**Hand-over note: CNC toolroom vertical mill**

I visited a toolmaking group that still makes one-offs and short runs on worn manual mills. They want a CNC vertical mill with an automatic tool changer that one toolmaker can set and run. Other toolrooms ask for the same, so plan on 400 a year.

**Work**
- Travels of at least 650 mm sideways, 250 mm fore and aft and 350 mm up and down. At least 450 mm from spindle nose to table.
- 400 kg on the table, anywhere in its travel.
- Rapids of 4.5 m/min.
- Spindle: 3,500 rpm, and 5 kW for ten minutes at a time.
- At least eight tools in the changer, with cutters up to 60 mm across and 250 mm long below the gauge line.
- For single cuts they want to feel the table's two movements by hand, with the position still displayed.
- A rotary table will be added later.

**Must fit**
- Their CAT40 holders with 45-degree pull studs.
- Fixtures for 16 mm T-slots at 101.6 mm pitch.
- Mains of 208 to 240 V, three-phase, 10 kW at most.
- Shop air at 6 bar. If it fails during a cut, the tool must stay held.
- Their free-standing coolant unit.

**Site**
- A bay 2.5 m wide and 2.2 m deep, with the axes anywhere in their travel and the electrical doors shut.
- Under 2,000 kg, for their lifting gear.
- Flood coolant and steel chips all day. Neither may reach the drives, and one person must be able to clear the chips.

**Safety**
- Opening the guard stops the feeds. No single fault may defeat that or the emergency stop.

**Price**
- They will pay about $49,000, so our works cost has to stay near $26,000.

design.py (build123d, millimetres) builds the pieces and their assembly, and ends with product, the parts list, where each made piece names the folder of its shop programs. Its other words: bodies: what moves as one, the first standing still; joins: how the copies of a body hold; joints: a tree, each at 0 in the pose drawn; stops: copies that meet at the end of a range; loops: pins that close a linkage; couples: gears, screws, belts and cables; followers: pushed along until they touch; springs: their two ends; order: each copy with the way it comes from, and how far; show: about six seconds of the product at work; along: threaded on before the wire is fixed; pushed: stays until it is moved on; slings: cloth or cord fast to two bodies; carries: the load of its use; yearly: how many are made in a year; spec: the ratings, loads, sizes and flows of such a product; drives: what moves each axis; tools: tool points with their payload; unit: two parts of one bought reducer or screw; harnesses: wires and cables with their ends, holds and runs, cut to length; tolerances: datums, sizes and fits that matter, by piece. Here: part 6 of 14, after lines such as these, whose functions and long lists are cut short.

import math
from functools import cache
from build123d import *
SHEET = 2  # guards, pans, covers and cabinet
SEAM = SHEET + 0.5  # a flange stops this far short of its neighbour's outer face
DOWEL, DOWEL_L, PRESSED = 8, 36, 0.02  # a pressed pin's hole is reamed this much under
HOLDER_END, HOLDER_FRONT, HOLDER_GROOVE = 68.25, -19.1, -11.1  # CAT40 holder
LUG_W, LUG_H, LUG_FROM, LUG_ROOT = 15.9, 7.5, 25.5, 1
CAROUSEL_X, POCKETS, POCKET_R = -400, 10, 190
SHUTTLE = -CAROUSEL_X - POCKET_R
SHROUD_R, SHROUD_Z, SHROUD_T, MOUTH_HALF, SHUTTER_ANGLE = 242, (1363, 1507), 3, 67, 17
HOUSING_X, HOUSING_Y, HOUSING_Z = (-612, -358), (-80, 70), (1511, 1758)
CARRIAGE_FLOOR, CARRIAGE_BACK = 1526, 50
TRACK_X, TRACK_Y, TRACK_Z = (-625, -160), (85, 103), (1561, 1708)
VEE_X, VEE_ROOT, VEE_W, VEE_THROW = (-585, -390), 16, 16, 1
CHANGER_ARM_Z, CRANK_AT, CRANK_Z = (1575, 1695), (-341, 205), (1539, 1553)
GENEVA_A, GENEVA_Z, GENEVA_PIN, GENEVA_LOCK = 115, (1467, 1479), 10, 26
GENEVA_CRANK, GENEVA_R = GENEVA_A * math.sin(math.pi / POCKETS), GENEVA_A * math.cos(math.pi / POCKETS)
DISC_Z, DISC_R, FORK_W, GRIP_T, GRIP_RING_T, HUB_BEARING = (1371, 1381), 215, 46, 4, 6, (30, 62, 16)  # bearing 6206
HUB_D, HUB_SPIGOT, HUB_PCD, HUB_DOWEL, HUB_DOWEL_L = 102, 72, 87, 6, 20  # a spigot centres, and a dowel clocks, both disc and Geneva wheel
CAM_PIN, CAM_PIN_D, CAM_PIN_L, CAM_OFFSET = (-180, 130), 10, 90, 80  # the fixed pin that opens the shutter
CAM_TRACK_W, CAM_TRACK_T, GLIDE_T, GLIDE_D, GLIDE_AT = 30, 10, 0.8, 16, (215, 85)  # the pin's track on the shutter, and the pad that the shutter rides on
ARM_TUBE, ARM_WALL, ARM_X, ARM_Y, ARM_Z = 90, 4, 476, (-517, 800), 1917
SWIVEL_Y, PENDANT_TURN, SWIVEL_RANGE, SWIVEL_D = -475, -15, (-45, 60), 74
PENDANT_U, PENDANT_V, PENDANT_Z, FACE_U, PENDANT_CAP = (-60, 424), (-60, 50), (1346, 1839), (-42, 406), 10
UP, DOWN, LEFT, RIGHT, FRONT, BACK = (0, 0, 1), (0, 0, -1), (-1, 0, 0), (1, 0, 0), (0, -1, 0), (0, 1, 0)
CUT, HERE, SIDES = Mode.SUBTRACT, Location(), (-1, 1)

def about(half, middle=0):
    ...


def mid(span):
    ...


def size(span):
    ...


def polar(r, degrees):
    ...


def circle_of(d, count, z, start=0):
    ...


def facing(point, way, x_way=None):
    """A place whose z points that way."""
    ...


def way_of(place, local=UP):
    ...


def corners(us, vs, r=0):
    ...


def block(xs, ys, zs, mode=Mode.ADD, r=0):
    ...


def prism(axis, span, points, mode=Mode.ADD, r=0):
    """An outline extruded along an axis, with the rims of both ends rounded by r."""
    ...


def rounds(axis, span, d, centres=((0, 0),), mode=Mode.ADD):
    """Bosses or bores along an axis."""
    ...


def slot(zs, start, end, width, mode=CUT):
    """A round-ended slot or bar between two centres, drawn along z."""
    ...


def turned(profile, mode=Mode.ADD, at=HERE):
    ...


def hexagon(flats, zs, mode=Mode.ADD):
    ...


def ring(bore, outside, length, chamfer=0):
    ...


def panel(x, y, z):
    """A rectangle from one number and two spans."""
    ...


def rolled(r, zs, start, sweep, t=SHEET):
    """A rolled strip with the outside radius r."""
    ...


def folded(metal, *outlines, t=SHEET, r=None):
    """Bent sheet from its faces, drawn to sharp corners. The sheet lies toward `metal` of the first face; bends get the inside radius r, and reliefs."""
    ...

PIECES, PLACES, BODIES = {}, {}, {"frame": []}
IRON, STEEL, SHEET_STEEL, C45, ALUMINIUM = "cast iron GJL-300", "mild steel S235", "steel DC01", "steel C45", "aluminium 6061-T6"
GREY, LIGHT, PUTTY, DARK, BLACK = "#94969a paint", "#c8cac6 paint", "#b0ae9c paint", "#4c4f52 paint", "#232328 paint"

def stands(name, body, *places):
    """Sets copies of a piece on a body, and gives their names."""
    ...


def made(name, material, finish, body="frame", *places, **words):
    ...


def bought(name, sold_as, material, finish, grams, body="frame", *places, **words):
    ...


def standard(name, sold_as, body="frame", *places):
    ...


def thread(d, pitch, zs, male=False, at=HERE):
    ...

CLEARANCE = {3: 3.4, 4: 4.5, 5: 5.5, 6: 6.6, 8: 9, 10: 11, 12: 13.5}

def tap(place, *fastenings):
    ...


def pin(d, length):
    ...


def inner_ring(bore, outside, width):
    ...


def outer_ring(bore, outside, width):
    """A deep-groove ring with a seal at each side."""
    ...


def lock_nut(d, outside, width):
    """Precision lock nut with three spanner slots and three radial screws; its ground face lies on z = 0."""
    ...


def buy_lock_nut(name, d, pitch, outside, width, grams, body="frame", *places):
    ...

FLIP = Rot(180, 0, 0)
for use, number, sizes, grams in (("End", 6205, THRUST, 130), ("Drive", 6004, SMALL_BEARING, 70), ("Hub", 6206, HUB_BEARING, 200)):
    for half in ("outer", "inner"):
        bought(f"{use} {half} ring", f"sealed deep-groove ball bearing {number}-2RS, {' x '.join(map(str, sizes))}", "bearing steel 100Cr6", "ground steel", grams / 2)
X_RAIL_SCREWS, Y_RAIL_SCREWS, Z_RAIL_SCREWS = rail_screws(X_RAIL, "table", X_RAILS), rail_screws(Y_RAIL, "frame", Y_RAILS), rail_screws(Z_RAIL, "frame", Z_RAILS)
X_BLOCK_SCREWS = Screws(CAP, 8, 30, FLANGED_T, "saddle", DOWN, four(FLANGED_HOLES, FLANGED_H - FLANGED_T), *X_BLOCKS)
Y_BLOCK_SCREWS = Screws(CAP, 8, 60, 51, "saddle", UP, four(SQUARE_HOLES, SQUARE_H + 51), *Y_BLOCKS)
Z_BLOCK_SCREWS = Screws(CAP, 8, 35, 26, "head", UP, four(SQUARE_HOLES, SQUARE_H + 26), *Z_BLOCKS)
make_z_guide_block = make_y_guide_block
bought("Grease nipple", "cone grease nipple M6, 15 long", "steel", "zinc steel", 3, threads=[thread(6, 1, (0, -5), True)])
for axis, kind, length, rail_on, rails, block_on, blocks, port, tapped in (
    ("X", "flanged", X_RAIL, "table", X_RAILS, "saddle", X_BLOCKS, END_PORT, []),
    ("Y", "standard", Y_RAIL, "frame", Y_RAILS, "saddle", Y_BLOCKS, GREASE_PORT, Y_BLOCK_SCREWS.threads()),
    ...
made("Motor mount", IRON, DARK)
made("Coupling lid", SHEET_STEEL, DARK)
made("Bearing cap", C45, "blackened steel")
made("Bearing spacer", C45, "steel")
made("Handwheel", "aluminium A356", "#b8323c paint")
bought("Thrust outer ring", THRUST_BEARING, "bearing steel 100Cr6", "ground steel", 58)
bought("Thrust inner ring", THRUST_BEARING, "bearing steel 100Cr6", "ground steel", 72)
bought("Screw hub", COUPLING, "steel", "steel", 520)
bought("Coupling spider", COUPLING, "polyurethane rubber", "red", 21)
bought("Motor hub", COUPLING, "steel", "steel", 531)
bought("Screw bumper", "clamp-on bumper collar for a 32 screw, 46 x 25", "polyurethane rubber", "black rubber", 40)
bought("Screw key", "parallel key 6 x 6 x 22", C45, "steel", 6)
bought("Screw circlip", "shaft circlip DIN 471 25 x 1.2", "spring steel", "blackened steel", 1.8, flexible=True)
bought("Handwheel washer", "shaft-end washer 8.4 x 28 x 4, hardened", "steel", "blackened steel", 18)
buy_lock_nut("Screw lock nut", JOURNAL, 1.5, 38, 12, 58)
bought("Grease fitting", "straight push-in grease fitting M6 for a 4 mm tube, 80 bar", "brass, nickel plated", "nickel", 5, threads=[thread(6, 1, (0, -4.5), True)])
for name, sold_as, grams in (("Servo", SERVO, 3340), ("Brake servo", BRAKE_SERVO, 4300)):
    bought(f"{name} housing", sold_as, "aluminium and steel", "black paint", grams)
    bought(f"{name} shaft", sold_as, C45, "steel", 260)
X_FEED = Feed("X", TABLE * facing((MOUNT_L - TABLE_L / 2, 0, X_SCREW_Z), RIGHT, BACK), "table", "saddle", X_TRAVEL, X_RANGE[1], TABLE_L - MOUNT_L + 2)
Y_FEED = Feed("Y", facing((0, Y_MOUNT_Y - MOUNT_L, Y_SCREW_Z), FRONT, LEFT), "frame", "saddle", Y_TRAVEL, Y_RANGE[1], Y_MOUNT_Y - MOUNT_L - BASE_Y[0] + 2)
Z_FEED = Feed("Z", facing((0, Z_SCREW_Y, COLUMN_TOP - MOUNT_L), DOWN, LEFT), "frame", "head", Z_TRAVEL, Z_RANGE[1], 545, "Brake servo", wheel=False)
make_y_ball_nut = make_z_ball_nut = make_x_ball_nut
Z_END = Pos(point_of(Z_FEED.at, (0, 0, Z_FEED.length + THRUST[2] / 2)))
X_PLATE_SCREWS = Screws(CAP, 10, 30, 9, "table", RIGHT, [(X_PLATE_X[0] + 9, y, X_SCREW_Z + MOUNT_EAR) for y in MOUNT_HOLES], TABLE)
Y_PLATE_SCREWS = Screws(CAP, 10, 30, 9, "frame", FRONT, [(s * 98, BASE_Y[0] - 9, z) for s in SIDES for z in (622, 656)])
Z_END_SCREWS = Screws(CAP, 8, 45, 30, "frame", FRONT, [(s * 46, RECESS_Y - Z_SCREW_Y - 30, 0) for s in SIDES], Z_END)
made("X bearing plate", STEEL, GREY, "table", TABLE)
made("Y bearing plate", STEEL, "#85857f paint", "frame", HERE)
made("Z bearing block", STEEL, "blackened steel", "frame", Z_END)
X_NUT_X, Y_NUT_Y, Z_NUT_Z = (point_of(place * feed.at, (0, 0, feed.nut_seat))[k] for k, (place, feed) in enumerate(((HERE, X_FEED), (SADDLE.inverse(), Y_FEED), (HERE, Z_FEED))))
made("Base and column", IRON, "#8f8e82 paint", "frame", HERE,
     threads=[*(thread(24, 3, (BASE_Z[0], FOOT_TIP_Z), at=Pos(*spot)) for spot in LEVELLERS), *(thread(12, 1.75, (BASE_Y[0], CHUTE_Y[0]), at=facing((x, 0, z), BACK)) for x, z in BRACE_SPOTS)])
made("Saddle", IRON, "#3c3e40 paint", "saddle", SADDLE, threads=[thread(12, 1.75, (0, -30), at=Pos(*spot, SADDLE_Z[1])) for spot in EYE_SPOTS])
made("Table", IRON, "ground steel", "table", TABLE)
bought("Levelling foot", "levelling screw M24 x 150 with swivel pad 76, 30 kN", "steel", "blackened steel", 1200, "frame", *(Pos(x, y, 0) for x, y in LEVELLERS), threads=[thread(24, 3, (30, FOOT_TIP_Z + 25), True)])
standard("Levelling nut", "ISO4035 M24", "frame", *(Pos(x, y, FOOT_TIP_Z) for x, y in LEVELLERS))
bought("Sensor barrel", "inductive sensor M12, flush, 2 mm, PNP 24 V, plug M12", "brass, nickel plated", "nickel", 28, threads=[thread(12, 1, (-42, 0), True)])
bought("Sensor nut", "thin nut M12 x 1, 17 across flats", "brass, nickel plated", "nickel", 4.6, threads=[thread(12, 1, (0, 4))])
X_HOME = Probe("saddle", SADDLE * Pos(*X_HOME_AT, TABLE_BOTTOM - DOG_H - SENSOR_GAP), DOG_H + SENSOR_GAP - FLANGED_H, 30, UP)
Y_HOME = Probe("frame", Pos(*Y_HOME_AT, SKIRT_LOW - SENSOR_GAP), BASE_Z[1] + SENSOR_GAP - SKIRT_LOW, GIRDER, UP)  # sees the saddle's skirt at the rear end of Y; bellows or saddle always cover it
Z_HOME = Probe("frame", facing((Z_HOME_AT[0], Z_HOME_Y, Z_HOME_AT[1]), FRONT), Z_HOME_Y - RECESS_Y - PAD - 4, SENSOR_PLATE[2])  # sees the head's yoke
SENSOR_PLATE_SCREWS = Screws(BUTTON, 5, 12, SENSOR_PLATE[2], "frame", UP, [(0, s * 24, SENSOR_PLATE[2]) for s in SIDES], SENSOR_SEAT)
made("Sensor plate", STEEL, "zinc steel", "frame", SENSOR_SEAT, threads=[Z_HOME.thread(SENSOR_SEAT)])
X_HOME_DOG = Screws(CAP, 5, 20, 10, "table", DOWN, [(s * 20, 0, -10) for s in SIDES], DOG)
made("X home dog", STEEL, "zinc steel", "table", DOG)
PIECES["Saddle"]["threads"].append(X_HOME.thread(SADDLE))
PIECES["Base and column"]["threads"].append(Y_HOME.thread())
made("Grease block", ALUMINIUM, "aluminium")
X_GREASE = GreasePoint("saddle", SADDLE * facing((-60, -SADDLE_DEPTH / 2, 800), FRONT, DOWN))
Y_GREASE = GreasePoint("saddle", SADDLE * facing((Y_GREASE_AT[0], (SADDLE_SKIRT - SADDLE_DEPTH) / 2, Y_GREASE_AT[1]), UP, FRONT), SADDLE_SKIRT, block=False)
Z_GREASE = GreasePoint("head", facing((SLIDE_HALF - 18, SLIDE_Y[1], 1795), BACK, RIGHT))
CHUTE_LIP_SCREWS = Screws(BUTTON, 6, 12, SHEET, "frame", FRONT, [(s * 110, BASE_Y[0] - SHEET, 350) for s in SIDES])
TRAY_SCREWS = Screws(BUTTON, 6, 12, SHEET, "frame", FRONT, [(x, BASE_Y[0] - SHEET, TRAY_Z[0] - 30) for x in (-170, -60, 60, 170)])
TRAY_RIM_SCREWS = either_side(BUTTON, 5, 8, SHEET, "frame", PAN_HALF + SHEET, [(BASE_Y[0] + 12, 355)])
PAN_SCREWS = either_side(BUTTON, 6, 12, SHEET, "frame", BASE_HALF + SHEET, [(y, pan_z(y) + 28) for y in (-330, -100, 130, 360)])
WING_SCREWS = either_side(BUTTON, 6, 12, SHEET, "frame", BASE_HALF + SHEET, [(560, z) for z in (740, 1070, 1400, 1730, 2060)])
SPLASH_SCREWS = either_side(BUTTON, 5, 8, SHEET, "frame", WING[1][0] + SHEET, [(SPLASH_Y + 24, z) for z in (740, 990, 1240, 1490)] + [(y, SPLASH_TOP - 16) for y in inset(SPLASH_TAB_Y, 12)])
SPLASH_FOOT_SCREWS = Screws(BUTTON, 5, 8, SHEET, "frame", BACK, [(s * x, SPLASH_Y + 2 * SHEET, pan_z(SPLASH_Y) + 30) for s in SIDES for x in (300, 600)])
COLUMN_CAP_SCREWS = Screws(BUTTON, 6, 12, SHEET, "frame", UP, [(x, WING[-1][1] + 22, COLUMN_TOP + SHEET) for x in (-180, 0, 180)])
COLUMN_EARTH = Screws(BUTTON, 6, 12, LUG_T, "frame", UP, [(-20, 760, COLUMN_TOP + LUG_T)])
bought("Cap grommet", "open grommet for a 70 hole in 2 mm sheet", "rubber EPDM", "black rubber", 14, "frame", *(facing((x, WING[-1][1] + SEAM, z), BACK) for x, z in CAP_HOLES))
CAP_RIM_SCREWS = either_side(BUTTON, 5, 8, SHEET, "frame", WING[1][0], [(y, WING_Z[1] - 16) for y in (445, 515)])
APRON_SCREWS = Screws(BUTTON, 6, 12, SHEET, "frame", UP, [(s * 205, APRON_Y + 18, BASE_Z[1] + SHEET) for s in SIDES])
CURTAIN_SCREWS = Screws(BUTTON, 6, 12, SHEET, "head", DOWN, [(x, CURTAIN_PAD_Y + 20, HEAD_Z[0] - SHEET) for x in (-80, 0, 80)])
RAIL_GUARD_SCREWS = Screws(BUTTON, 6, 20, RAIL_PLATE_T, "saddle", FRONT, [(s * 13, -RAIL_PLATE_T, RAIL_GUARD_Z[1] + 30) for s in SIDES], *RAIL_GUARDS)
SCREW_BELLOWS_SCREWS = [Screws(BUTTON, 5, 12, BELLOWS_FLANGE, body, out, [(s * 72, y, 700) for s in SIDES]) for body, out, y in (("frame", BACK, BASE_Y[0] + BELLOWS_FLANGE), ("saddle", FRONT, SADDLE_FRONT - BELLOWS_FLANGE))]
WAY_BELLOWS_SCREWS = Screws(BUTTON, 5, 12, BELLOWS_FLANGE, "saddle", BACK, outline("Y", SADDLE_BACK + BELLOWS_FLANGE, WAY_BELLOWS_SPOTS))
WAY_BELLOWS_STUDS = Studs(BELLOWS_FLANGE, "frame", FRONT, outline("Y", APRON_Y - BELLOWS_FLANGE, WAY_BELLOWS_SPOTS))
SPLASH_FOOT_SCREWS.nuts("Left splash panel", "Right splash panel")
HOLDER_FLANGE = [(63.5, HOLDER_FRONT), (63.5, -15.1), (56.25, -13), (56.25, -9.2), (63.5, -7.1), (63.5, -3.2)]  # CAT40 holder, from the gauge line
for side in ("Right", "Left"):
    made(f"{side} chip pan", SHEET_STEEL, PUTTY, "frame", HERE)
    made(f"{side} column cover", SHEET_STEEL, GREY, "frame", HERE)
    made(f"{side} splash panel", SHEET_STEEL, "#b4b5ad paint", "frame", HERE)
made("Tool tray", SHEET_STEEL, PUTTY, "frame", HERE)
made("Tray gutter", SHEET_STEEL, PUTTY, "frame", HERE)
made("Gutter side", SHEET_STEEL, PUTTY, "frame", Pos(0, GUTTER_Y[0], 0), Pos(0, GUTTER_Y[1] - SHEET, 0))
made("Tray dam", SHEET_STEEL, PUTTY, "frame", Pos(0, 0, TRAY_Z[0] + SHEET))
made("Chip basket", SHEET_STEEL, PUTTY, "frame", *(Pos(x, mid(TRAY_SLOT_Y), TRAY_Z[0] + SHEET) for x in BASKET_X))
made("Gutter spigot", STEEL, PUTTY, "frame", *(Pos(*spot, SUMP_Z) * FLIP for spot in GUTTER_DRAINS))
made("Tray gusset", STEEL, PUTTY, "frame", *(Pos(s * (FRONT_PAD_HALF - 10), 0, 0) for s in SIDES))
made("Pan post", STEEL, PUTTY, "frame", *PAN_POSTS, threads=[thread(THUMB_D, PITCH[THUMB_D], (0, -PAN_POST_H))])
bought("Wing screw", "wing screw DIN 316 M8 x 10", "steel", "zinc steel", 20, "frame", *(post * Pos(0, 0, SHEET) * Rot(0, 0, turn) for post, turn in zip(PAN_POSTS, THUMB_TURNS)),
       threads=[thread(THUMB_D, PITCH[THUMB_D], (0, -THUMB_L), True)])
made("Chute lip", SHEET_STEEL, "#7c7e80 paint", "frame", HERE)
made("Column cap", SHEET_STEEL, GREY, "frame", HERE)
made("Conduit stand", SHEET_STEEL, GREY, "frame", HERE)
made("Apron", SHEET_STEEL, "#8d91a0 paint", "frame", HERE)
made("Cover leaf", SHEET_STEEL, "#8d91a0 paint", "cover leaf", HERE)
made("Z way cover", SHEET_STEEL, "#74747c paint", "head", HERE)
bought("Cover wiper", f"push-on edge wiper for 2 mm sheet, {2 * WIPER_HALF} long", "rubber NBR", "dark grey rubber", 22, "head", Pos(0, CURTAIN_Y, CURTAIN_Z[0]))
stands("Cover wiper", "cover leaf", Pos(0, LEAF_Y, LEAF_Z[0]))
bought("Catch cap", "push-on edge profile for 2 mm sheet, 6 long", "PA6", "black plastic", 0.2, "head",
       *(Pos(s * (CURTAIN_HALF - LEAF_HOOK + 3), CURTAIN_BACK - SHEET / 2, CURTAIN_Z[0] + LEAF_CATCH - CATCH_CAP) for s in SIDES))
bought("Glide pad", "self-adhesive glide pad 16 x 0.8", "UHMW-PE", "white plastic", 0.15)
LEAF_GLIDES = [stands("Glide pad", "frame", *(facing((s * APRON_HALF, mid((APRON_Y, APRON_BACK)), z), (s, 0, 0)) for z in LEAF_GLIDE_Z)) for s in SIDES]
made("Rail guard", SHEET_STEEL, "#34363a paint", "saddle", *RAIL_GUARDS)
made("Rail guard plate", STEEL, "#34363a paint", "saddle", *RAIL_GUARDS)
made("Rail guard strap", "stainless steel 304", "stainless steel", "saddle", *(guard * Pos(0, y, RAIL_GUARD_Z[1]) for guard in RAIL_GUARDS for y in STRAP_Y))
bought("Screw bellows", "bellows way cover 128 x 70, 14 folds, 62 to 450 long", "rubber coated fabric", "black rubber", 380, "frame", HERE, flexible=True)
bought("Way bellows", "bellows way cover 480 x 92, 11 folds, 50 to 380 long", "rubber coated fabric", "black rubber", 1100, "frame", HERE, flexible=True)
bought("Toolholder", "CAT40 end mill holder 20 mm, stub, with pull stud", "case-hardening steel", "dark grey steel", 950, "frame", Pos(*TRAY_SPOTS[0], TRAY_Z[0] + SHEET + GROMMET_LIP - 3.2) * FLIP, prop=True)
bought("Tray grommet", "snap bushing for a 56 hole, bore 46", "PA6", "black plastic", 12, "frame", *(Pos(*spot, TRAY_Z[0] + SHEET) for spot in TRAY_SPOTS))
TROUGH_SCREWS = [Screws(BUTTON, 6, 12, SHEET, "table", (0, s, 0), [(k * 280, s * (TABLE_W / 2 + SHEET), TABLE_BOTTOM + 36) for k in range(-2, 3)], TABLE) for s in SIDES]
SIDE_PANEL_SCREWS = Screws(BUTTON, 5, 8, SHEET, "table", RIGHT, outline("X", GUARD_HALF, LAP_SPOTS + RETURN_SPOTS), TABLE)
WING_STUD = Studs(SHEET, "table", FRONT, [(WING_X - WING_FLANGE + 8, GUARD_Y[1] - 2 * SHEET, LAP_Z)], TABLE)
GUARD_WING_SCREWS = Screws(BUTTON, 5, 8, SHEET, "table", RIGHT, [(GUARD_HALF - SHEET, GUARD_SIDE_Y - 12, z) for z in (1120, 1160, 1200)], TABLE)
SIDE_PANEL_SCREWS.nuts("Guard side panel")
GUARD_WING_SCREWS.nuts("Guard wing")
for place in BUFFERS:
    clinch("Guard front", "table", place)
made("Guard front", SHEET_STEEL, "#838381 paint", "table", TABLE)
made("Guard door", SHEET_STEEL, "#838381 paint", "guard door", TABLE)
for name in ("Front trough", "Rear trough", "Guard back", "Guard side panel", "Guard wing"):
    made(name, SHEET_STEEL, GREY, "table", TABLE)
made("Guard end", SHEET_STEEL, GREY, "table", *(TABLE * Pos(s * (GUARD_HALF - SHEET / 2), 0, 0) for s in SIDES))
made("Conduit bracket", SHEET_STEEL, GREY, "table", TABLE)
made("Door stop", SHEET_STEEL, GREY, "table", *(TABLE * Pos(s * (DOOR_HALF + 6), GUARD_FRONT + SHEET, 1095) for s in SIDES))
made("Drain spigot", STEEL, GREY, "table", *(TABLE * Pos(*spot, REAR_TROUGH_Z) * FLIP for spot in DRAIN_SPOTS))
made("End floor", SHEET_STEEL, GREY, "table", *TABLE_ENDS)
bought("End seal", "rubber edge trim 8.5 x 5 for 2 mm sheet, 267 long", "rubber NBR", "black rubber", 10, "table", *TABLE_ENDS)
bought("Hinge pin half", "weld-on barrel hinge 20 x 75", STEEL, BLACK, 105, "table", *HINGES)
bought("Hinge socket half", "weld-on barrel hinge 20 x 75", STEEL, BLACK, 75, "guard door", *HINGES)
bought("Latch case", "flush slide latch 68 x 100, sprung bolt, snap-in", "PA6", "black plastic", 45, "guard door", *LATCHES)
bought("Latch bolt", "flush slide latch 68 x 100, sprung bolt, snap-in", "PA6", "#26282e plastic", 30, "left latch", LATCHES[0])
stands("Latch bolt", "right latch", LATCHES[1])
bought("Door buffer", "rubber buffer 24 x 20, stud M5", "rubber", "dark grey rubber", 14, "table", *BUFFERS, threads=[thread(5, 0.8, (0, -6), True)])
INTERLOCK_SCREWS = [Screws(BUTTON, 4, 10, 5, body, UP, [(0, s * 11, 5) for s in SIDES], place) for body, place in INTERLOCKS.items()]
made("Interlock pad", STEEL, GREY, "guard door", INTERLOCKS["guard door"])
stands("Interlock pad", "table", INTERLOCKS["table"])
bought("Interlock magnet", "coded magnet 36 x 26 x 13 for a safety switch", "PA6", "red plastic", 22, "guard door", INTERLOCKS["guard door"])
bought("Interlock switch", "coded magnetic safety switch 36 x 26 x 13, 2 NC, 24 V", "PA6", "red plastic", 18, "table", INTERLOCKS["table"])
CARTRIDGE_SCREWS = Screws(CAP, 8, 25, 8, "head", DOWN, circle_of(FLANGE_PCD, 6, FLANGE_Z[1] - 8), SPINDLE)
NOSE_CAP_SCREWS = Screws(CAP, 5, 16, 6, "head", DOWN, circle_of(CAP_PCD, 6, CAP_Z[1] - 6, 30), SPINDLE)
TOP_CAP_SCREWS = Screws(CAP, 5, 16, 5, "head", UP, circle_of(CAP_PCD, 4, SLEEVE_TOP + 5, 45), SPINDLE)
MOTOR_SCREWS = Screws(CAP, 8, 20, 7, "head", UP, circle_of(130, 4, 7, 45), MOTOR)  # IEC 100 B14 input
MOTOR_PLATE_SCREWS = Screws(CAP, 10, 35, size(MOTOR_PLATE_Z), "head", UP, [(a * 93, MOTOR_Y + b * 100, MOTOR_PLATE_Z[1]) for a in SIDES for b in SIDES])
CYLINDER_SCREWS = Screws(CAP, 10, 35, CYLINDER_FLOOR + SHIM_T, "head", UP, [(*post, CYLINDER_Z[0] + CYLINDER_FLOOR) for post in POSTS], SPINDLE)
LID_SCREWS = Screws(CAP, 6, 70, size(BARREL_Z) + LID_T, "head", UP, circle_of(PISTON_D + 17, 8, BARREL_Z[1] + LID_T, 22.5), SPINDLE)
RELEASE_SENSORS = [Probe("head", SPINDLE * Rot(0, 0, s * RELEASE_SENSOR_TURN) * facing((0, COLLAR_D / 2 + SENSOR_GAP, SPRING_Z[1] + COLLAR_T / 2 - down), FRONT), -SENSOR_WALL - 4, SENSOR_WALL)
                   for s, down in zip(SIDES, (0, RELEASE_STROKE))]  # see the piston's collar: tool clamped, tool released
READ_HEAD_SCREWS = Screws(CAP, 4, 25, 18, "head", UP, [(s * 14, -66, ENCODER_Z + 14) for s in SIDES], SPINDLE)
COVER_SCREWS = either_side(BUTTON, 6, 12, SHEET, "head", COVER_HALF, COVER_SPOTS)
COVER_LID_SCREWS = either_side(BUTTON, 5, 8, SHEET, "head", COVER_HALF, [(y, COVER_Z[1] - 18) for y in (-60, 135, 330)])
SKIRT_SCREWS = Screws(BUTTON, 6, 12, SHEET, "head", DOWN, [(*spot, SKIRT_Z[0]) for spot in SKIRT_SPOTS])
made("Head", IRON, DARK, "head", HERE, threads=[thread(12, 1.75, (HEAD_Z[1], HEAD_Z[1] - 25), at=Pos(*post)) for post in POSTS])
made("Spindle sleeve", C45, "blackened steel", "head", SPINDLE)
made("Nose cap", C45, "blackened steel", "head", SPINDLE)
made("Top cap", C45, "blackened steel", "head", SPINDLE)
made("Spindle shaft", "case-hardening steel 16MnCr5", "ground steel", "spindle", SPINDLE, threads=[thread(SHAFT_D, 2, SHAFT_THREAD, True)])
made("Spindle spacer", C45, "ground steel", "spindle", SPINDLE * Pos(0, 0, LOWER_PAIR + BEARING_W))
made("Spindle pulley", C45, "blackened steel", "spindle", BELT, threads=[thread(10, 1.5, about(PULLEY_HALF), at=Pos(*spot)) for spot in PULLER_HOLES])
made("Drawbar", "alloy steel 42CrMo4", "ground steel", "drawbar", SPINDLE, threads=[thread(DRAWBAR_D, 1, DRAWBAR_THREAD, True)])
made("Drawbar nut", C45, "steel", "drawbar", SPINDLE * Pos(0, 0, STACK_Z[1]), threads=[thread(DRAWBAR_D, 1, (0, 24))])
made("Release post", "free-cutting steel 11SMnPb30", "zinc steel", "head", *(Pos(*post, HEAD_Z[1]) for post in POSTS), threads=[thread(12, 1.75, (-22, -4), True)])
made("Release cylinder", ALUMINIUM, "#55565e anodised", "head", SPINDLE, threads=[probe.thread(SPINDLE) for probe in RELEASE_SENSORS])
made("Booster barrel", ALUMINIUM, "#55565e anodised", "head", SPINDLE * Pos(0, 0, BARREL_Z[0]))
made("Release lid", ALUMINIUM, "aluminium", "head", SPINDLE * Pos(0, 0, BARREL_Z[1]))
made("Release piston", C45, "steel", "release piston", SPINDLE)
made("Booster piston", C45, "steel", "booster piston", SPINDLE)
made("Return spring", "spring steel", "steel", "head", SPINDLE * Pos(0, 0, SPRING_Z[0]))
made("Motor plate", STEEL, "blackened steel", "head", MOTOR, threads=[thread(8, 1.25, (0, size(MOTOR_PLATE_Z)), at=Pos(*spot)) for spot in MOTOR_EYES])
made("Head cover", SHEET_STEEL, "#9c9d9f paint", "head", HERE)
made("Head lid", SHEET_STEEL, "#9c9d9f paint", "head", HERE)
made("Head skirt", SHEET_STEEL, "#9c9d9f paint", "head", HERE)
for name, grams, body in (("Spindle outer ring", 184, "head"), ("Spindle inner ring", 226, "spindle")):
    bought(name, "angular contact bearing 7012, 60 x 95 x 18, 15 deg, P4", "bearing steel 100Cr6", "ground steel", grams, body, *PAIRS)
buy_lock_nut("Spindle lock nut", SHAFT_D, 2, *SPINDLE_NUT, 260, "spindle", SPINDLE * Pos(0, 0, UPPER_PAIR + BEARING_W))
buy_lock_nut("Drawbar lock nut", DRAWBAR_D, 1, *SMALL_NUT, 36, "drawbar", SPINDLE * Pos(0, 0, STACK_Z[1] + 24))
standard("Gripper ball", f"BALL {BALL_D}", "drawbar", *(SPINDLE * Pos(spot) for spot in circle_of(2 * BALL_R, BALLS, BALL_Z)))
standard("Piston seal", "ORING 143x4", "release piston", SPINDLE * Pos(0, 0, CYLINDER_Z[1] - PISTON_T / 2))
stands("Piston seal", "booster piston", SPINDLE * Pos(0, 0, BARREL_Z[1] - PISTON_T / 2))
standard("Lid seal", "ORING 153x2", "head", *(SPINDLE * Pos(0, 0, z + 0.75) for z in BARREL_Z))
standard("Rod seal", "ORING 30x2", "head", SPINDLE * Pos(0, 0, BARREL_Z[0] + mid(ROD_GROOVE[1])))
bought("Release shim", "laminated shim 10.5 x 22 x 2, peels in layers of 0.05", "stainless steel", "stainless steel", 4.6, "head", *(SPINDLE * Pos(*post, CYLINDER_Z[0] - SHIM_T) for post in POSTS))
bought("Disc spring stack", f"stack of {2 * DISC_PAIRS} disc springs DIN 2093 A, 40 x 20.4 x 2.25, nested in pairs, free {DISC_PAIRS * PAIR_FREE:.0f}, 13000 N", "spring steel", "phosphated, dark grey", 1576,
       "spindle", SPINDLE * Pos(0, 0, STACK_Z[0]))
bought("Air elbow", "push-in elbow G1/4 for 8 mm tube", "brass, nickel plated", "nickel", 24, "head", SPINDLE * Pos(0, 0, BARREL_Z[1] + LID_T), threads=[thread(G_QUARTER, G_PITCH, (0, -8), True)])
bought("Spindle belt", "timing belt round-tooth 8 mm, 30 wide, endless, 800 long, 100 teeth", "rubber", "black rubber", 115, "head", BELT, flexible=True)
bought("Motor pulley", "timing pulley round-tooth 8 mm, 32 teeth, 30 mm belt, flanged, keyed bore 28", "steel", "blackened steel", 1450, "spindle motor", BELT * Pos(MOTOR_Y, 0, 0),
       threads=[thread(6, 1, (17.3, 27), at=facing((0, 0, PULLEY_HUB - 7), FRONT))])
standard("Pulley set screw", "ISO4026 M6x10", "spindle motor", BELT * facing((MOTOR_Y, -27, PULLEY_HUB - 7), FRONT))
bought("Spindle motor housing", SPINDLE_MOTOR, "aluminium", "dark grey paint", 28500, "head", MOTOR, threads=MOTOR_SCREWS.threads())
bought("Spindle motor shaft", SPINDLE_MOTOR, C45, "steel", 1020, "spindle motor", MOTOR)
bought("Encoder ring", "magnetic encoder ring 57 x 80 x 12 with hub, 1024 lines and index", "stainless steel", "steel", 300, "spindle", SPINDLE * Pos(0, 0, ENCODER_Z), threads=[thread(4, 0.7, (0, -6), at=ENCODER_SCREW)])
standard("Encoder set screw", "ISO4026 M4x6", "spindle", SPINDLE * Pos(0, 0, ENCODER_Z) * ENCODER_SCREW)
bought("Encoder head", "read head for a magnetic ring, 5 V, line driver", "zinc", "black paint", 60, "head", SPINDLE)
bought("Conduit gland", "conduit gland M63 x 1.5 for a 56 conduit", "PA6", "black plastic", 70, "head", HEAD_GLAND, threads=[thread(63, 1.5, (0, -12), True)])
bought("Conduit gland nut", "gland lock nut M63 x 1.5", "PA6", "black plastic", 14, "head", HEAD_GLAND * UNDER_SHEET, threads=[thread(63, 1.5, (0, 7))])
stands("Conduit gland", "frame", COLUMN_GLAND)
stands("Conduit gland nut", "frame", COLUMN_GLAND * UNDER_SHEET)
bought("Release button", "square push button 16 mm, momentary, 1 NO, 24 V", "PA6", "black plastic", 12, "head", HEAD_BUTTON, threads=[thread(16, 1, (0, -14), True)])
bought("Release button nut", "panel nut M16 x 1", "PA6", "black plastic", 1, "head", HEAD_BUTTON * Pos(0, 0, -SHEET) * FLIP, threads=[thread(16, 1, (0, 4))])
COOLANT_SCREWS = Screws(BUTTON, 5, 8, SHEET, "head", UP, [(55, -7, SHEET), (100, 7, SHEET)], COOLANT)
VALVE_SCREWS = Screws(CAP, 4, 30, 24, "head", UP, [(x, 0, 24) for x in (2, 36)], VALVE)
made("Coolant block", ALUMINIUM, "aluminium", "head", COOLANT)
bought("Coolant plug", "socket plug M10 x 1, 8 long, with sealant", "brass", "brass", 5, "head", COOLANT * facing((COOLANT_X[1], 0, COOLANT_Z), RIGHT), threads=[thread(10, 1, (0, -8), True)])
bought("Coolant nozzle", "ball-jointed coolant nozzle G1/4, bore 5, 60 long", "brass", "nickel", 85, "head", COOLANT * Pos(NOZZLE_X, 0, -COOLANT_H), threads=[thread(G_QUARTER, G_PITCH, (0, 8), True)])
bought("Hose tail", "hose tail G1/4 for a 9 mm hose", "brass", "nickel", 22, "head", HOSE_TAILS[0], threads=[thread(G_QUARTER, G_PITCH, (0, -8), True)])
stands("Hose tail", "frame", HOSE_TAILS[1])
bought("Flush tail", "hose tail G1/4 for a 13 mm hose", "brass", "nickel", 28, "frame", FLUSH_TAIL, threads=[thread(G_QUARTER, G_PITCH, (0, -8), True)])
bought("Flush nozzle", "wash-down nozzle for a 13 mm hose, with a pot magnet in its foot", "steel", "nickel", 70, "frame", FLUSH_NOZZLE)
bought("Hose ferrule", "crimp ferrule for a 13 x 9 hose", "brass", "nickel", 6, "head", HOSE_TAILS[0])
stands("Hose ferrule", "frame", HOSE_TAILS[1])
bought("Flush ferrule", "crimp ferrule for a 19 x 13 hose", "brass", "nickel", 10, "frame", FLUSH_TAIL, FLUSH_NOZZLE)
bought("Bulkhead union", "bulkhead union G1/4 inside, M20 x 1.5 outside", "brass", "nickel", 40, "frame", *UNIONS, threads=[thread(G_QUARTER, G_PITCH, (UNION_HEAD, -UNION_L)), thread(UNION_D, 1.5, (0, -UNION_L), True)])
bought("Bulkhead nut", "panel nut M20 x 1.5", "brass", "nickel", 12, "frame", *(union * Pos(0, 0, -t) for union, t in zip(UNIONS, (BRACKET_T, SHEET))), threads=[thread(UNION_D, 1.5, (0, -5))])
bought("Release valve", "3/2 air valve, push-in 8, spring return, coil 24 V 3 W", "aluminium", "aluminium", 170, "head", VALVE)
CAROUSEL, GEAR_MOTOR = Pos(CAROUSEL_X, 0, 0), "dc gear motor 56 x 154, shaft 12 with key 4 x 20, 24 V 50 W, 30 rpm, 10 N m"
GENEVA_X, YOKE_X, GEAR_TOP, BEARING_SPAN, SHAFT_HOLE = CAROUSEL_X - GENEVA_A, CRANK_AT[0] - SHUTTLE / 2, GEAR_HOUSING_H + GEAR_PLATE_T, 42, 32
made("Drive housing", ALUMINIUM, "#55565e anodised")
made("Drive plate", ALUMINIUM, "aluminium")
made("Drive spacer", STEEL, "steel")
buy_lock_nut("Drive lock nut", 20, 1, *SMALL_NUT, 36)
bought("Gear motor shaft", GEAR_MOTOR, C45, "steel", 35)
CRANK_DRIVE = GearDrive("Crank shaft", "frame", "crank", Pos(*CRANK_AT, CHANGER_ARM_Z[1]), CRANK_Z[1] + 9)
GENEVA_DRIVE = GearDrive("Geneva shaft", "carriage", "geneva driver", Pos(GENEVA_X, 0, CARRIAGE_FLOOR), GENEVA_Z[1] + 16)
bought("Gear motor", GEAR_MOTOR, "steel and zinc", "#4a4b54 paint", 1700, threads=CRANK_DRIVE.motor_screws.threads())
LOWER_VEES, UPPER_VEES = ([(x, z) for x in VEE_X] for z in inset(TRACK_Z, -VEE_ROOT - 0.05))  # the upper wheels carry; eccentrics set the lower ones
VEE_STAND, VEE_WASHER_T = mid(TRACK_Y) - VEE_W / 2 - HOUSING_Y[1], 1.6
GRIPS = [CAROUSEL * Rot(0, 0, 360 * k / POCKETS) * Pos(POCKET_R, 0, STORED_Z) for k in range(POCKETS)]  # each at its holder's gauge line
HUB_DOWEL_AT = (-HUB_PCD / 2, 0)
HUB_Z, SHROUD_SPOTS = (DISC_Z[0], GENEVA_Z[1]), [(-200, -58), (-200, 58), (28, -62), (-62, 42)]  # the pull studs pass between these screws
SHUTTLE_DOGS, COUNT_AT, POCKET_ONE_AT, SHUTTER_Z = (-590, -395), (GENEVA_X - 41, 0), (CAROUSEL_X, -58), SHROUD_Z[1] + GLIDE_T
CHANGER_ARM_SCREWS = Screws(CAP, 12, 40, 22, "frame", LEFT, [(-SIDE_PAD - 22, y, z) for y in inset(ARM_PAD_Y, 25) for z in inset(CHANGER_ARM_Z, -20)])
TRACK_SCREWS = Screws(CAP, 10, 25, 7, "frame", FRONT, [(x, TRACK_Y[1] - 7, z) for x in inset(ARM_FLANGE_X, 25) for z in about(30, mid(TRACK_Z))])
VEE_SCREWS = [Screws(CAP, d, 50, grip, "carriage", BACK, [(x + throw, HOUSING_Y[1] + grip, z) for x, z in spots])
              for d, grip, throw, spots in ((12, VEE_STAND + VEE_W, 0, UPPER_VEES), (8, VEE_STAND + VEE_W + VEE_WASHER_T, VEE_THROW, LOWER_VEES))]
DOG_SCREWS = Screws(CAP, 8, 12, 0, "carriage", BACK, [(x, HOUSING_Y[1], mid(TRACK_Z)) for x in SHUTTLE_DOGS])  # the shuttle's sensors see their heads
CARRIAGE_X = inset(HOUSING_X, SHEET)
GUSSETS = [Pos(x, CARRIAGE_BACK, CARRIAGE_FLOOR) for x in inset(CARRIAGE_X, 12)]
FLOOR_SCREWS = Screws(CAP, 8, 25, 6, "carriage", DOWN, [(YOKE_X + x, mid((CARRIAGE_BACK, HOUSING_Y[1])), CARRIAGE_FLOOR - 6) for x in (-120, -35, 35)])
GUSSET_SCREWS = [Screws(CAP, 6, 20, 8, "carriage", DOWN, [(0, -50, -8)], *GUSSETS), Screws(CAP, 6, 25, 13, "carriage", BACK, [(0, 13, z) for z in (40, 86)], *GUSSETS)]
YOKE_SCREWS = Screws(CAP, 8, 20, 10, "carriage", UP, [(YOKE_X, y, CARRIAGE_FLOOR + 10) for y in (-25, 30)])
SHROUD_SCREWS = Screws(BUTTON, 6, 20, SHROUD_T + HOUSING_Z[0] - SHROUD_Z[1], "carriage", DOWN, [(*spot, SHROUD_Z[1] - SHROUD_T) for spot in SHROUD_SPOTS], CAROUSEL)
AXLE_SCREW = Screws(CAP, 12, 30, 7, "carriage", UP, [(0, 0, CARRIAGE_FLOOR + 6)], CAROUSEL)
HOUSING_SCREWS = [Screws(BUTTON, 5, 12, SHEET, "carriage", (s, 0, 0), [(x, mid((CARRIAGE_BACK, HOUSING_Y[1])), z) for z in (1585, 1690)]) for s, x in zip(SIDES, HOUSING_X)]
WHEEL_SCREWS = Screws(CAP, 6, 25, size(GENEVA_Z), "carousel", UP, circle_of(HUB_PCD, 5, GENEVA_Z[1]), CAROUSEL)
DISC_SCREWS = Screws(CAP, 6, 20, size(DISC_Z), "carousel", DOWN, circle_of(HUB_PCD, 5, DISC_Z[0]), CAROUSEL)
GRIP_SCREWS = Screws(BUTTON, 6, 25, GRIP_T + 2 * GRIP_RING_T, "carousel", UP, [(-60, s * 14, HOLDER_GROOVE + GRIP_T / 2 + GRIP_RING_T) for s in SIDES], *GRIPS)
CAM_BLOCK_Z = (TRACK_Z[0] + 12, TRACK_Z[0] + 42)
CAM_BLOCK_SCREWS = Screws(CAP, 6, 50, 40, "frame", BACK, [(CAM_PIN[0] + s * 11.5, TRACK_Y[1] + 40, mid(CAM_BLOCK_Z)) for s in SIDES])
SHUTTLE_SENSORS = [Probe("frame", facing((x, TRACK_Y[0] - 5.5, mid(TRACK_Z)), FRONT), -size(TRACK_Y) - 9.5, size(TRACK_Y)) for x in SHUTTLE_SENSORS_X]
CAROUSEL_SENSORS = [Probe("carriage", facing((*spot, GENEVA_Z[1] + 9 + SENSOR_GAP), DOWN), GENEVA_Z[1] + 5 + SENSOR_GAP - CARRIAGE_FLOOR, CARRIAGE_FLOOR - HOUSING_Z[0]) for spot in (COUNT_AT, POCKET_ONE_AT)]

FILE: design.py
def make_wheel_eccentric():
    with BuildPart() as bush:
        hexagon(19, (0, VEE_STAND))
        rounds("Z", (VEE_STAND, VEE_STAND + VEE_W - 0.3), 11.98)
        rounds("Z", (0, VEE_STAND + VEE_W), 8.1, [(VEE_THROW, 0)], CUT)
    return bush.part


def make_wheel_washer():
    return ring(8.4, 16, VEE_WASHER_T)


def make_carriage():
    """The plate that carries the vee wheels; the yoke passes under it."""
    ys = (CARRIAGE_BACK, HOUSING_Y[1])
    with BuildPart() as carriage:
        block(CARRIAGE_X, ys, (CARRIAGE_FLOOR, HOUSING_Z[1] - 5))
        prism("Y", ys, corners(about(22, YOKE_X), about(14, CARRIAGE_FLOOR), 4), CUT)
        for screws in (*VEE_SCREWS, DOG_SCREWS):
            rounds("Y", ys, screws.d, [tuple(seat.position)[::2] for seat in screws.seats], CUT)
        GUSSET_SCREWS[1].drill(HERE, sunk=size(ys))
        tap(HERE, FLOOR_SCREWS, *HOUSING_SCREWS)
    return carriage.part


def make_carriage_floor():
    zs = (HOUSING_Z[0], CARRIAGE_FLOOR)
    with BuildPart() as floor:
        block(CARRIAGE_X, (HOUSING_Y[0] + 5, HOUSING_Y[1]), zs)
        rounds("Z", zs, HUB_BEARING[0], [(CAROUSEL_X, 0)], CUT)
        rounds("Z", zs, SHAFT_HOLE, [(GENEVA_X, 0)], CUT)
        rounds("Z", zs, 12, [COUNT_AT, POCKET_ONE_AT], CUT)
        for screws in (YOKE_SCREWS, SHROUD_SCREWS, GENEVA_DRIVE.screws):
            rounds("Z", zs, screws.d, [tuple(seat.position) for seat in screws.seats], CUT)
        for screws in (FLOOR_SCREWS, GUSSET_SCREWS[0]):
            screws.drill(HERE, sunk=size(zs))
    return floor.part


def make_carriage_gusset():
    with BuildPart() as gusset:
        prism("X", about(6), [(0, 0), (0, 130), (-22, 130, 6), (-70, 24, 6), (-70, 0)])
        tap(None, *GUSSET_SCREWS)
    return gusset.part


def make_shroud_spacer():
    return ring(CLEARANCE[6], 24, HOUSING_Z[0] - SHROUD_Z[1])


def make_carriage_cover():
    (front, back), (bottom, top) = HOUSING_Y, HOUSING_Z
    with BuildPart() as cover:
        folded(BACK, panel(HOUSING_X, front, HOUSING_Z), panel(HOUSING_X, HOUSING_Y, top), *(panel(x, HOUSING_Y, (bottom, top - SEAM)) for x in HOUSING_X))
        rounds("X", about(SHEET, HOUSING_X[0]), 20.4, [tuple(CHANGER_PLUG.position)[1:]], CUT)
        openings("Carriage cover")
        for screws in HOUSING_SCREWS:
            screws.drill()
    return cover.part


def make_changer_plug():
    """An angled plug; its lead leaves downward, along x."""
    with BuildPart() as plug:
        turned([(0, -10), (20, -10), (20, 0), (28, 0), (28, 16), (0, 16)])
        block(about(18), about(16), (16, 54), r=3)
        rounds("X", (18, 46), 22, [(0, 34)])
    return plug.part


def make_changer_plug_nut():
    with BuildPart() as nut:
        hexagon(26, (0, 5))
        rounds("Z", (0, 5), 20, mode=CUT)
    return nut.part


def make_shuttle_yoke():
    with BuildPart() as yoke:
        prism("Z", (0, 10), corners(about(18), (-42, CRANK_AT[1] + SHUTTLE / 2 + 24), 8))
        slot((0, 10), (0, CRANK_AT[1] - 3), (0, CRANK_AT[1] + SHUTTLE / 2 + 3), 16.1)
        YOKE_SCREWS.drill(PLACES["Shuttle yoke"][0])
    return yoke.part


def web(zs, hub, eye, reach):
    """A crank's web: the hull of a hub on the axis and an eye at -reach along x."""
    lean = math.degrees(math.asin((hub - eye) / 2 / reach))
    rounds("Z", zs, hub)
    rounds("Z", zs, eye, [(-reach, 0)])
    (x0, y0), (x1, y1) = polar(hub / 2, 90 + lean), polar(eye / 2, 90 + lean)
    prism("Z", zs, [(x0, y0), (x1 - reach, y1), (x1 - reach, -y1), (x0, -y0)])


def make_shuttle_crank():
    arm, hub = (0, size(CRANK_Z)), size(CRANK_Z) + 16
    with BuildPart() as crank:
        web(arm, 38, 24, SHUTTLE / 2)
        rounds("Z", (0, hub), 38)
        rounds("Z", (0, hub), 20, mode=CUT)
        rounds("Z", arm, 6, [(-SHUTTLE / 2, 0)], CUT)
        rounds("Y", about(20), 6 - PRESSED, [(0, hub - 7)], CUT)
    return crank.part


def make_crank_roller():
    with BuildPart() as roller:
        turned([(0, -12.2), (16, -12.2), (16, -1), (11, -1), (11, 0), (6, 0), (6, 13), (0, 13)])
    return roller.part


def make_carousel_axle():
    d, (low, high), top = HUB_BEARING[0], HUB_Z, CARRIAGE_FLOOR - 1
    with BuildPart() as axle:
        turned([(0, low - 15), (d, low - 15, 1), (d, low), (d - 2.3, low), (d - 2.3, low + 3), (d, low + 3), (d, high), (38, high, 0.5), (38, HOUSING_Z[0]), (d - 0.03, HOUSING_Z[0]), (d - 0.03, top, 1), (0, top)])
        AXLE_SCREW.tap()
    return axle.part


def make_axle_washer():
    return ring(CLEARANCE[12], 42, 6)


def make_carousel_hub():
    (low, high), (_, seat, width), spigot = HUB_Z, HUB_BEARING, HUB_SPIGOT - 0.03
    with BuildPart() as hub:
        turned([(seat, low, 0.5), (spigot, low, 1), (spigot, DISC_Z[1]), (HUB_D, DISC_Z[1], 0.5), (HUB_D, GENEVA_Z[0], 0.5), (spigot, GENEVA_Z[0]), (spigot, high, 1),
                (seat, high, 0.5), (seat, high - width), (54, high - width), (54, low + width), (seat, low + width)])
        for zs in ((low, low + HUB_DOWEL_L + 3), (high - HUB_DOWEL_L - 3, high)):
            rounds("Z", zs, HUB_DOWEL - PRESSED, [HUB_DOWEL_AT], CUT)
        WHEEL_SCREWS.tap()
        DISC_SCREWS.tap()
    return hub.part


def make_hub_dowel():
    return pin(HUB_DOWEL, HUB_DOWEL_L)


def hub_seat(zs):
    """The bore for the hub's spigot, and the dowel's hole."""
    rounds("Z", zs, HUB_SPIGOT, [(0, 0)], CUT)
    rounds("Z", zs, HUB_DOWEL, [HUB_DOWEL_AT], CUT)


def make_hub_outer_ring():
    return outer_ring(*HUB_BEARING)


def make_hub_inner_ring():
    return inner_ring(*HUB_BEARING)


def make_hub_spacer():
    return ring(HUB_BEARING[0] + 0.1, 38, size(HUB_Z) - 2 * HUB_BEARING[2], 0.4)


def make_hub_lock_nut():
    return lock_nut(HUB_BEARING[0], 45, 12)


def make_carousel_disc():
    """Each holder stands by its flange on a fork of the disc."""
    with BuildPart() as disc:
        rounds("Z", DISC_Z, 2 * DISC_R)
        for k in range(POCKETS):
            slot(DISC_Z, polar(POCKET_R, 360 * k / POCKETS), polar(DISC_R + FORK_W, 360 * k / POCKETS), FORK_W)
        fillet([edge for edge in disc.edges().filter_by(Axis.Z) if math.hypot(edge.center().X, edge.center().Y) > DISC_R - 1], 5)  # lead-ins
        hub_seat(DISC_Z)
        DISC_SCREWS.drill()
        GRIP_SCREWS.tap(CAROUSEL)
    return disc.part


def make_grip_ring():
    with BuildPart() as clamp:
        add(ring(2 * (POCKET_R - 72), 2 * (POCKET_R - 48), GRIP_RING_T))
        GRIP_SCREWS.drill(PLACES["Grip ring"][0])
    return clamp.part


def make_tool_grip():
    """Its two fingers spring round the V groove of a CAT40 holder, and its key enters the drive slot; it carries no weight. z = 0 is the holder's gauge line."""
    zs = about(GRIP_T / 2, HOLDER_GROOVE)
    with BuildPart() as grip:
        rounds("Z", zs, 78)
        prism("Z", zs, corners((-72, -20), about(25), 6))
        turned([(0, -20), *((d + 0.3, z) for d, z in HOLDER_FLANGE), (0, -3)], CUT)
        prism("Z", zs, [(0, -27), (14, -27), (40, -40), (40, 40), (14, 27), (0, 27)], CUT)  # mouth and lead-in
        block((-34, -LUG_FROM), about(7.8), zs)
        GRIP_SCREWS.drill()
    return grip.part


def make_geneva_wheel():
    step = 360 / POCKETS
    with BuildPart() as wheel:
        rounds("Z", GENEVA_Z, 2 * GENEVA_R)
        hub_seat(GENEVA_Z)
        rounds("Z", GENEVA_Z, 2 * GENEVA_LOCK + 0.3, circle_of(2 * GENEVA_A, POCKETS, 0), CUT)  # scallops for the locking arc
        for k in range(POCKETS):
            slot(GENEVA_Z, polar(GENEVA_A - GENEVA_CRANK - 1, (k + 0.5) * step), polar(GENEVA_A, (k + 0.5) * step), GENEVA_PIN + 0.6)
        rounds("Z", GENEVA_Z, GENEVA_PIN - PRESSED, [(0, POCKET_ONE_AT[1])], CUT)
        WHEEL_SCREWS.drill()
    return wheel.part


def make_geneva_driver():
    low, high = GENEVA_Z
    arm = (high + 1, high + 9)
    with BuildPart() as driver:
        rounds("Z", (low, arm[1]), 2 * GENEVA_LOCK)
        rounds("Z", (low, arm[0]), 2 * GENEVA_R + 3, [(-GENEVA_A, 0)], CUT)  # lets the wheel's horns pass
        web(arm, 2 * GENEVA_LOCK, 22, GENEVA_CRANK)
        rounds("Z", (arm[1], high + 23), 38)
        rounds("Z", (high + 3, high + 23), 20, mode=CUT)
        rounds("Z", arm, GENEVA_PIN - PRESSED, [(-GENEVA_CRANK, 0)], CUT)
        rounds("Y", about(20), 6 - PRESSED, [(0, high + 16)], CUT)
    return driver.part


def make_geneva_pin():
    return pin(GENEVA_PIN, 20)


make_pocket_one_pin = make_geneva_pin


def make_shroud_top():
    zs = (SHROUD_Z[1] - SHROUD_T, SHROUD_Z[1])
    with BuildPart() as top:
        rounds("Z", zs, 2 * SHROUD_R)
        slot(zs, (POCKET_R, 0), (2 * SHROUD_R, 0), 2 * MOUTH_HALF)  # the spindle enters here
        rounds("Z", zs, 40, [(0, 0), (-GENEVA_A, 0)], CUT)
        rounds("Z", zs, 16, [(x - CAROUSEL_X, y) for x, y in (COUNT_AT, POCKET_ONE_AT)], CUT)
        SHROUD_SCREWS.drill()
    return top.part


SHROUD_BAND = (SHROUD_R, (SHROUD_Z[0], SHROUD_Z[1] - SHROUD_T), SHUTTER_ANGLE - 0.5, 361 - 2 * SHUTTER_ANGLE)
SHUTTER_SKIRT = (SHROUD_R + 2 * SHEET, (SHROUD_Z[0] + 2, SHUTTER_Z), -SHUTTER_ANGLE, 2 * SHUTTER_ANGLE)


def make_shroud_band():
    return rolled(*SHROUD_BAND)


CAM_FROM, CAM_TO = ((CAM_PIN[0] - CAROUSEL_X - travel, CAM_PIN[1]) for travel in (0, SHUTTLE))  # the pin as the carousel sees it


def cam_angle(spot):
    """The way the shutter's slot points when the pin is at that spot."""
    return math.degrees(math.atan2(spot[1], spot[0]) + math.asin(CAM_OFFSET / math.hypot(*spot)))


SHUTTER_SWING = cam_angle(CAM_TO) - cam_angle(CAM_FROM)
CAM_RUN = math.sqrt(math.hypot(*CAM_FROM) ** 2 - CAM_OFFSET**2) - math.sqrt(math.hypot(*CAM_TO) ** 2 - CAM_OFFSET**2)
CAM_SLOT = [tuple(p + q for p, q in zip(CAM_FROM, polar(along, cam_angle(CAM_FROM)))) for along in (-CAM_RUN - 2, 2)]


def make_shutter_plate():
    zs = (SHUTTER_Z, SHUTTER_Z + SHEET)
    with BuildPart() as plate:
        prism("Z", zs, [(0, -32), (110, -MOUTH_HALF - 5, 20), (SHROUD_R + 20, -MOUTH_HALF - 5), (SHROUD_R + 20, CAM_FROM[1]), (CAM_FROM[0] - 30, CAM_FROM[1]), (0, 32)])
        rounds("Z", zs, 2 * (SHROUD_R + 2 * SHEET), mode=Mode.INTERSECT)
        rounds("Z", zs, 66)
        slot(zs, *CAM_SLOT, CAM_TRACK_W + 6, Mode.ADD)
        slot(zs, *CAM_SLOT, CAM_PIN_D + 2)  # lets chips out of the track
        rounds("Z", zs, 38.3, mode=CUT)
    return plate.part


def make_cam_track():
    zs = (SHUTTER_Z + SHEET, SHUTTER_Z + SHEET + CAM_TRACK_T)
    with BuildPart() as track:
        slot(zs, *CAM_SLOT, CAM_TRACK_W, Mode.ADD)
        slot(zs, *CAM_SLOT, CAM_PIN_D + 0.5)
    return track.part


def make_shutter_skirt():
    return rolled(*SHUTTER_SKIRT)


def make_shutter_washer():
    return ring(38.2, 60, GLIDE_T)


def make_cam_block():
    with BuildPart() as part:
        block(about(19, CAM_PIN[0]), (TRACK_Y[1], TRACK_Y[1] + CAM_BLOCK_SCREWS.grip), CAM_BLOCK_Z)
        rounds("Z", CAM_BLOCK_Z, CAM_PIN_D - PRESSED, [CAM_PIN], CUT)
        CAM_BLOCK_SCREWS.drill()
    return part.part


def make_cam_pin():
    return pin(CAM_PIN_D, CAM_PIN_L)


CHANGER_PLUG, CHANGER_LEAD_AT = facing((HOUSING_X[0], -50, 1594), LEFT, DOWN), (-406, 20)
made("Changer arm", IRON, BLACK, "frame", HERE)
made("Shuttle track", C45, "#2c2c34 blackened steel", "frame", HERE, threads=[probe.thread() for probe in SHUTTLE_SENSORS])
made("Cam block", STEEL, "blackened steel", "frame", HERE)
made("Shuttle crank", C45, "blackened steel", "crank", Pos(*CRANK_AT, CRANK_Z[0]))
made("Carriage", ALUMINIUM, "aluminium", "carriage", HERE)
made("Carriage floor", ALUMINIUM, "aluminium", "carriage", HERE, threads=[probe.thread() for probe in CAROUSEL_SENSORS])
made("Carriage gusset", ALUMINIUM, "aluminium", "carriage", *GUSSETS)
made("Shroud spacer", ALUMINIUM, "aluminium", "carriage", *(CAROUSEL * Pos(*spot, SHROUD_Z[1]) for spot in SHROUD_SPOTS))
made("Carriage cover", SHEET_STEEL, GREY, "carriage", HERE)
made("Shuttle yoke", C45, "blackened steel", "carriage", Pos(YOKE_X, 0, CARRIAGE_FLOOR))
made("Wheel spacer", "free-cutting steel 11SMnPb30", "zinc steel", "carriage", *(facing((x, HOUSING_Y[1], z), BACK) for x, z in UPPER_VEES))
made("Carousel axle", C45, "steel", "carriage", CAROUSEL, threads=[thread(HUB_BEARING[0], 1.5, (HUB_Z[0] - 15, HUB_Z[0]), True)])
made("Axle washer", STEEL, "zinc steel", "carriage", CAROUSEL * Pos(0, 0, CARRIAGE_FLOOR))
made("Hub spacer", STEEL, "steel", "carriage", CAROUSEL * Pos(0, 0, HUB_Z[0] + HUB_BEARING[2]))
made("Shutter washer", "acetal (POM)", "white plastic", "carriage", CAROUSEL * Pos(0, 0, HOUSING_Z[0]) * FLIP, CAROUSEL * Pos(0, 0, SHROUD_Z[1]))
made("Shroud top", SHEET_STEEL, "#8a8d96 paint", "carriage", CAROUSEL)
made("Shroud band", SHEET_STEEL, "#8a8d96 paint", "carriage", CAROUSEL)
made("Shutter plate", SHEET_STEEL, "#63656e paint", "shutter", CAROUSEL)
made("Shutter skirt", SHEET_STEEL, "#63656e paint", "shutter", CAROUSEL)
made("Cam track", STEEL, "#63656e paint", "shutter", CAROUSEL)
SHUTTER_GLIDE, = stands("Glide pad", "shutter", CAROUSEL * Pos(*GLIDE_AT, SHROUD_Z[1]))
made("Carousel hub", ALUMINIUM, "aluminium", "carousel", CAROUSEL)
made("Carousel disc", ALUMINIUM, "black anodised", "carousel", CAROUSEL)
made("Geneva wheel", C45, "blackened steel", "carousel", CAROUSEL)
made("Tool grip", "PA6-GF30", "black plastic", "carousel", *GRIPS)
made("Grip ring", STEEL, "zinc steel", "carousel", *(CAROUSEL * Pos(0, 0, z) for z in (DISC_Z[1], DISC_Z[1] + GRIP_RING_T + GRIP_T)))
made("Geneva driver", C45, "blackened steel", "geneva driver", Pos(GENEVA_X, 0, 0))
bought("Vee wheel", "V-groove guide wheel 46 x 16, bore 12, double-row ball bearing", "bearing steel", "ground steel", 130, "carriage", *(facing((x, mid(TRACK_Y), z), BACK) for x, z in UPPER_VEES + LOWER_VEES))
bought("Wheel eccentric", "eccentric bushing for a guide wheel, 12 on M8, throw 1, hexagon 19", "stainless steel", "stainless steel", 40, "carriage", *(facing((x, HOUSING_Y[1], z), BACK, RIGHT) for x, z in LOWER_VEES))
standard("Wheel washer", "ISO7089 M8", "carriage", *(seat * FLIP for seat in VEE_SCREWS[1].seats))
bought("Crank roller", "cam follower 16 x 11, stud M6", "bearing steel", "ground steel", 19, "crank", Pos(YOKE_X, CRANK_AT[1], CRANK_Z[0]), threads=[thread(6, 1, (0, 13), True)])
bought("Changer plug", "angled circular plug and panel socket M20, 12 pins", "zinc", "#44454c paint", 140, "carriage", CHANGER_PLUG, threads=[thread(20, 1.5, (0, -10), True)])
bought("Changer plug nut", "gland lock nut M20 x 1.5", "brass", "nickel", 10, "carriage", CHANGER_PLUG * Pos(0, 0, -SHEET) * FLIP, threads=[thread(20, 1.5, (0, 5))])
buy_lock_nut("Hub lock nut", HUB_BEARING[0], 1.5, 45, 12, 75, "carriage", CAROUSEL * Pos(0, 0, HUB_Z[0]) * FLIP)
for name, body in (("Hub outer ring", "carousel"), ("Hub inner ring", "carriage")):
    stands(name, body, *(CAROUSEL * Pos(0, 0, z) for z in (HUB_Z[0], HUB_Z[1] - HUB_BEARING[2])))
standard("Hub dowel", f"ISO2338 {HUB_DOWEL}x{HUB_DOWEL_L}", "carousel", *(CAROUSEL * Pos(*HUB_DOWEL_AT, z) for z in (HUB_Z[0], HUB_Z[1] - HUB_DOWEL_L)))
standard("Geneva pin", "ISO2338 10x20", "geneva driver", Pos(GENEVA_X - GENEVA_CRANK, 0, GENEVA_Z[0] + 1))
standard("Pocket one pin", "ISO2338 10x20", "carousel", Pos(*POCKET_ONE_AT, GENEVA_Z[0] + 1))
standard("Cam pin", f"ISO2338 {CAM_PIN_D}x{CAM_PIN_L}", "frame", Pos(*CAM_PIN, CAM_BLOCK_Z[1] - CAM_PIN_L))  # pressed in flush

# ---------------------------------------------------------------- pendant and its arm
SWIVEL = Pos(ARM_X, SWIVEL_Y, 0)
PENDANT = SWIVEL * Rot(0, 0, PENDANT_TURN)
OUT, IN = way_of(PENDANT, FRONT), way_of(PENDANT, BACK)  # square to the pendant's face
ARM_SIDE, ARM_UNDER, FACE_V, STEM_D, FRICTION_T = ARM_X - ARM_TUBE / 2, ARM_Z - ARM_TUBE / 2, PENDANT_V[0], 40, 2
FACE_BACK, FILTER_AT, ARM_CAP_SCREW_Z = FACE_V + SHEET, (ARM_SIDE + 21, 650, 1590), 32
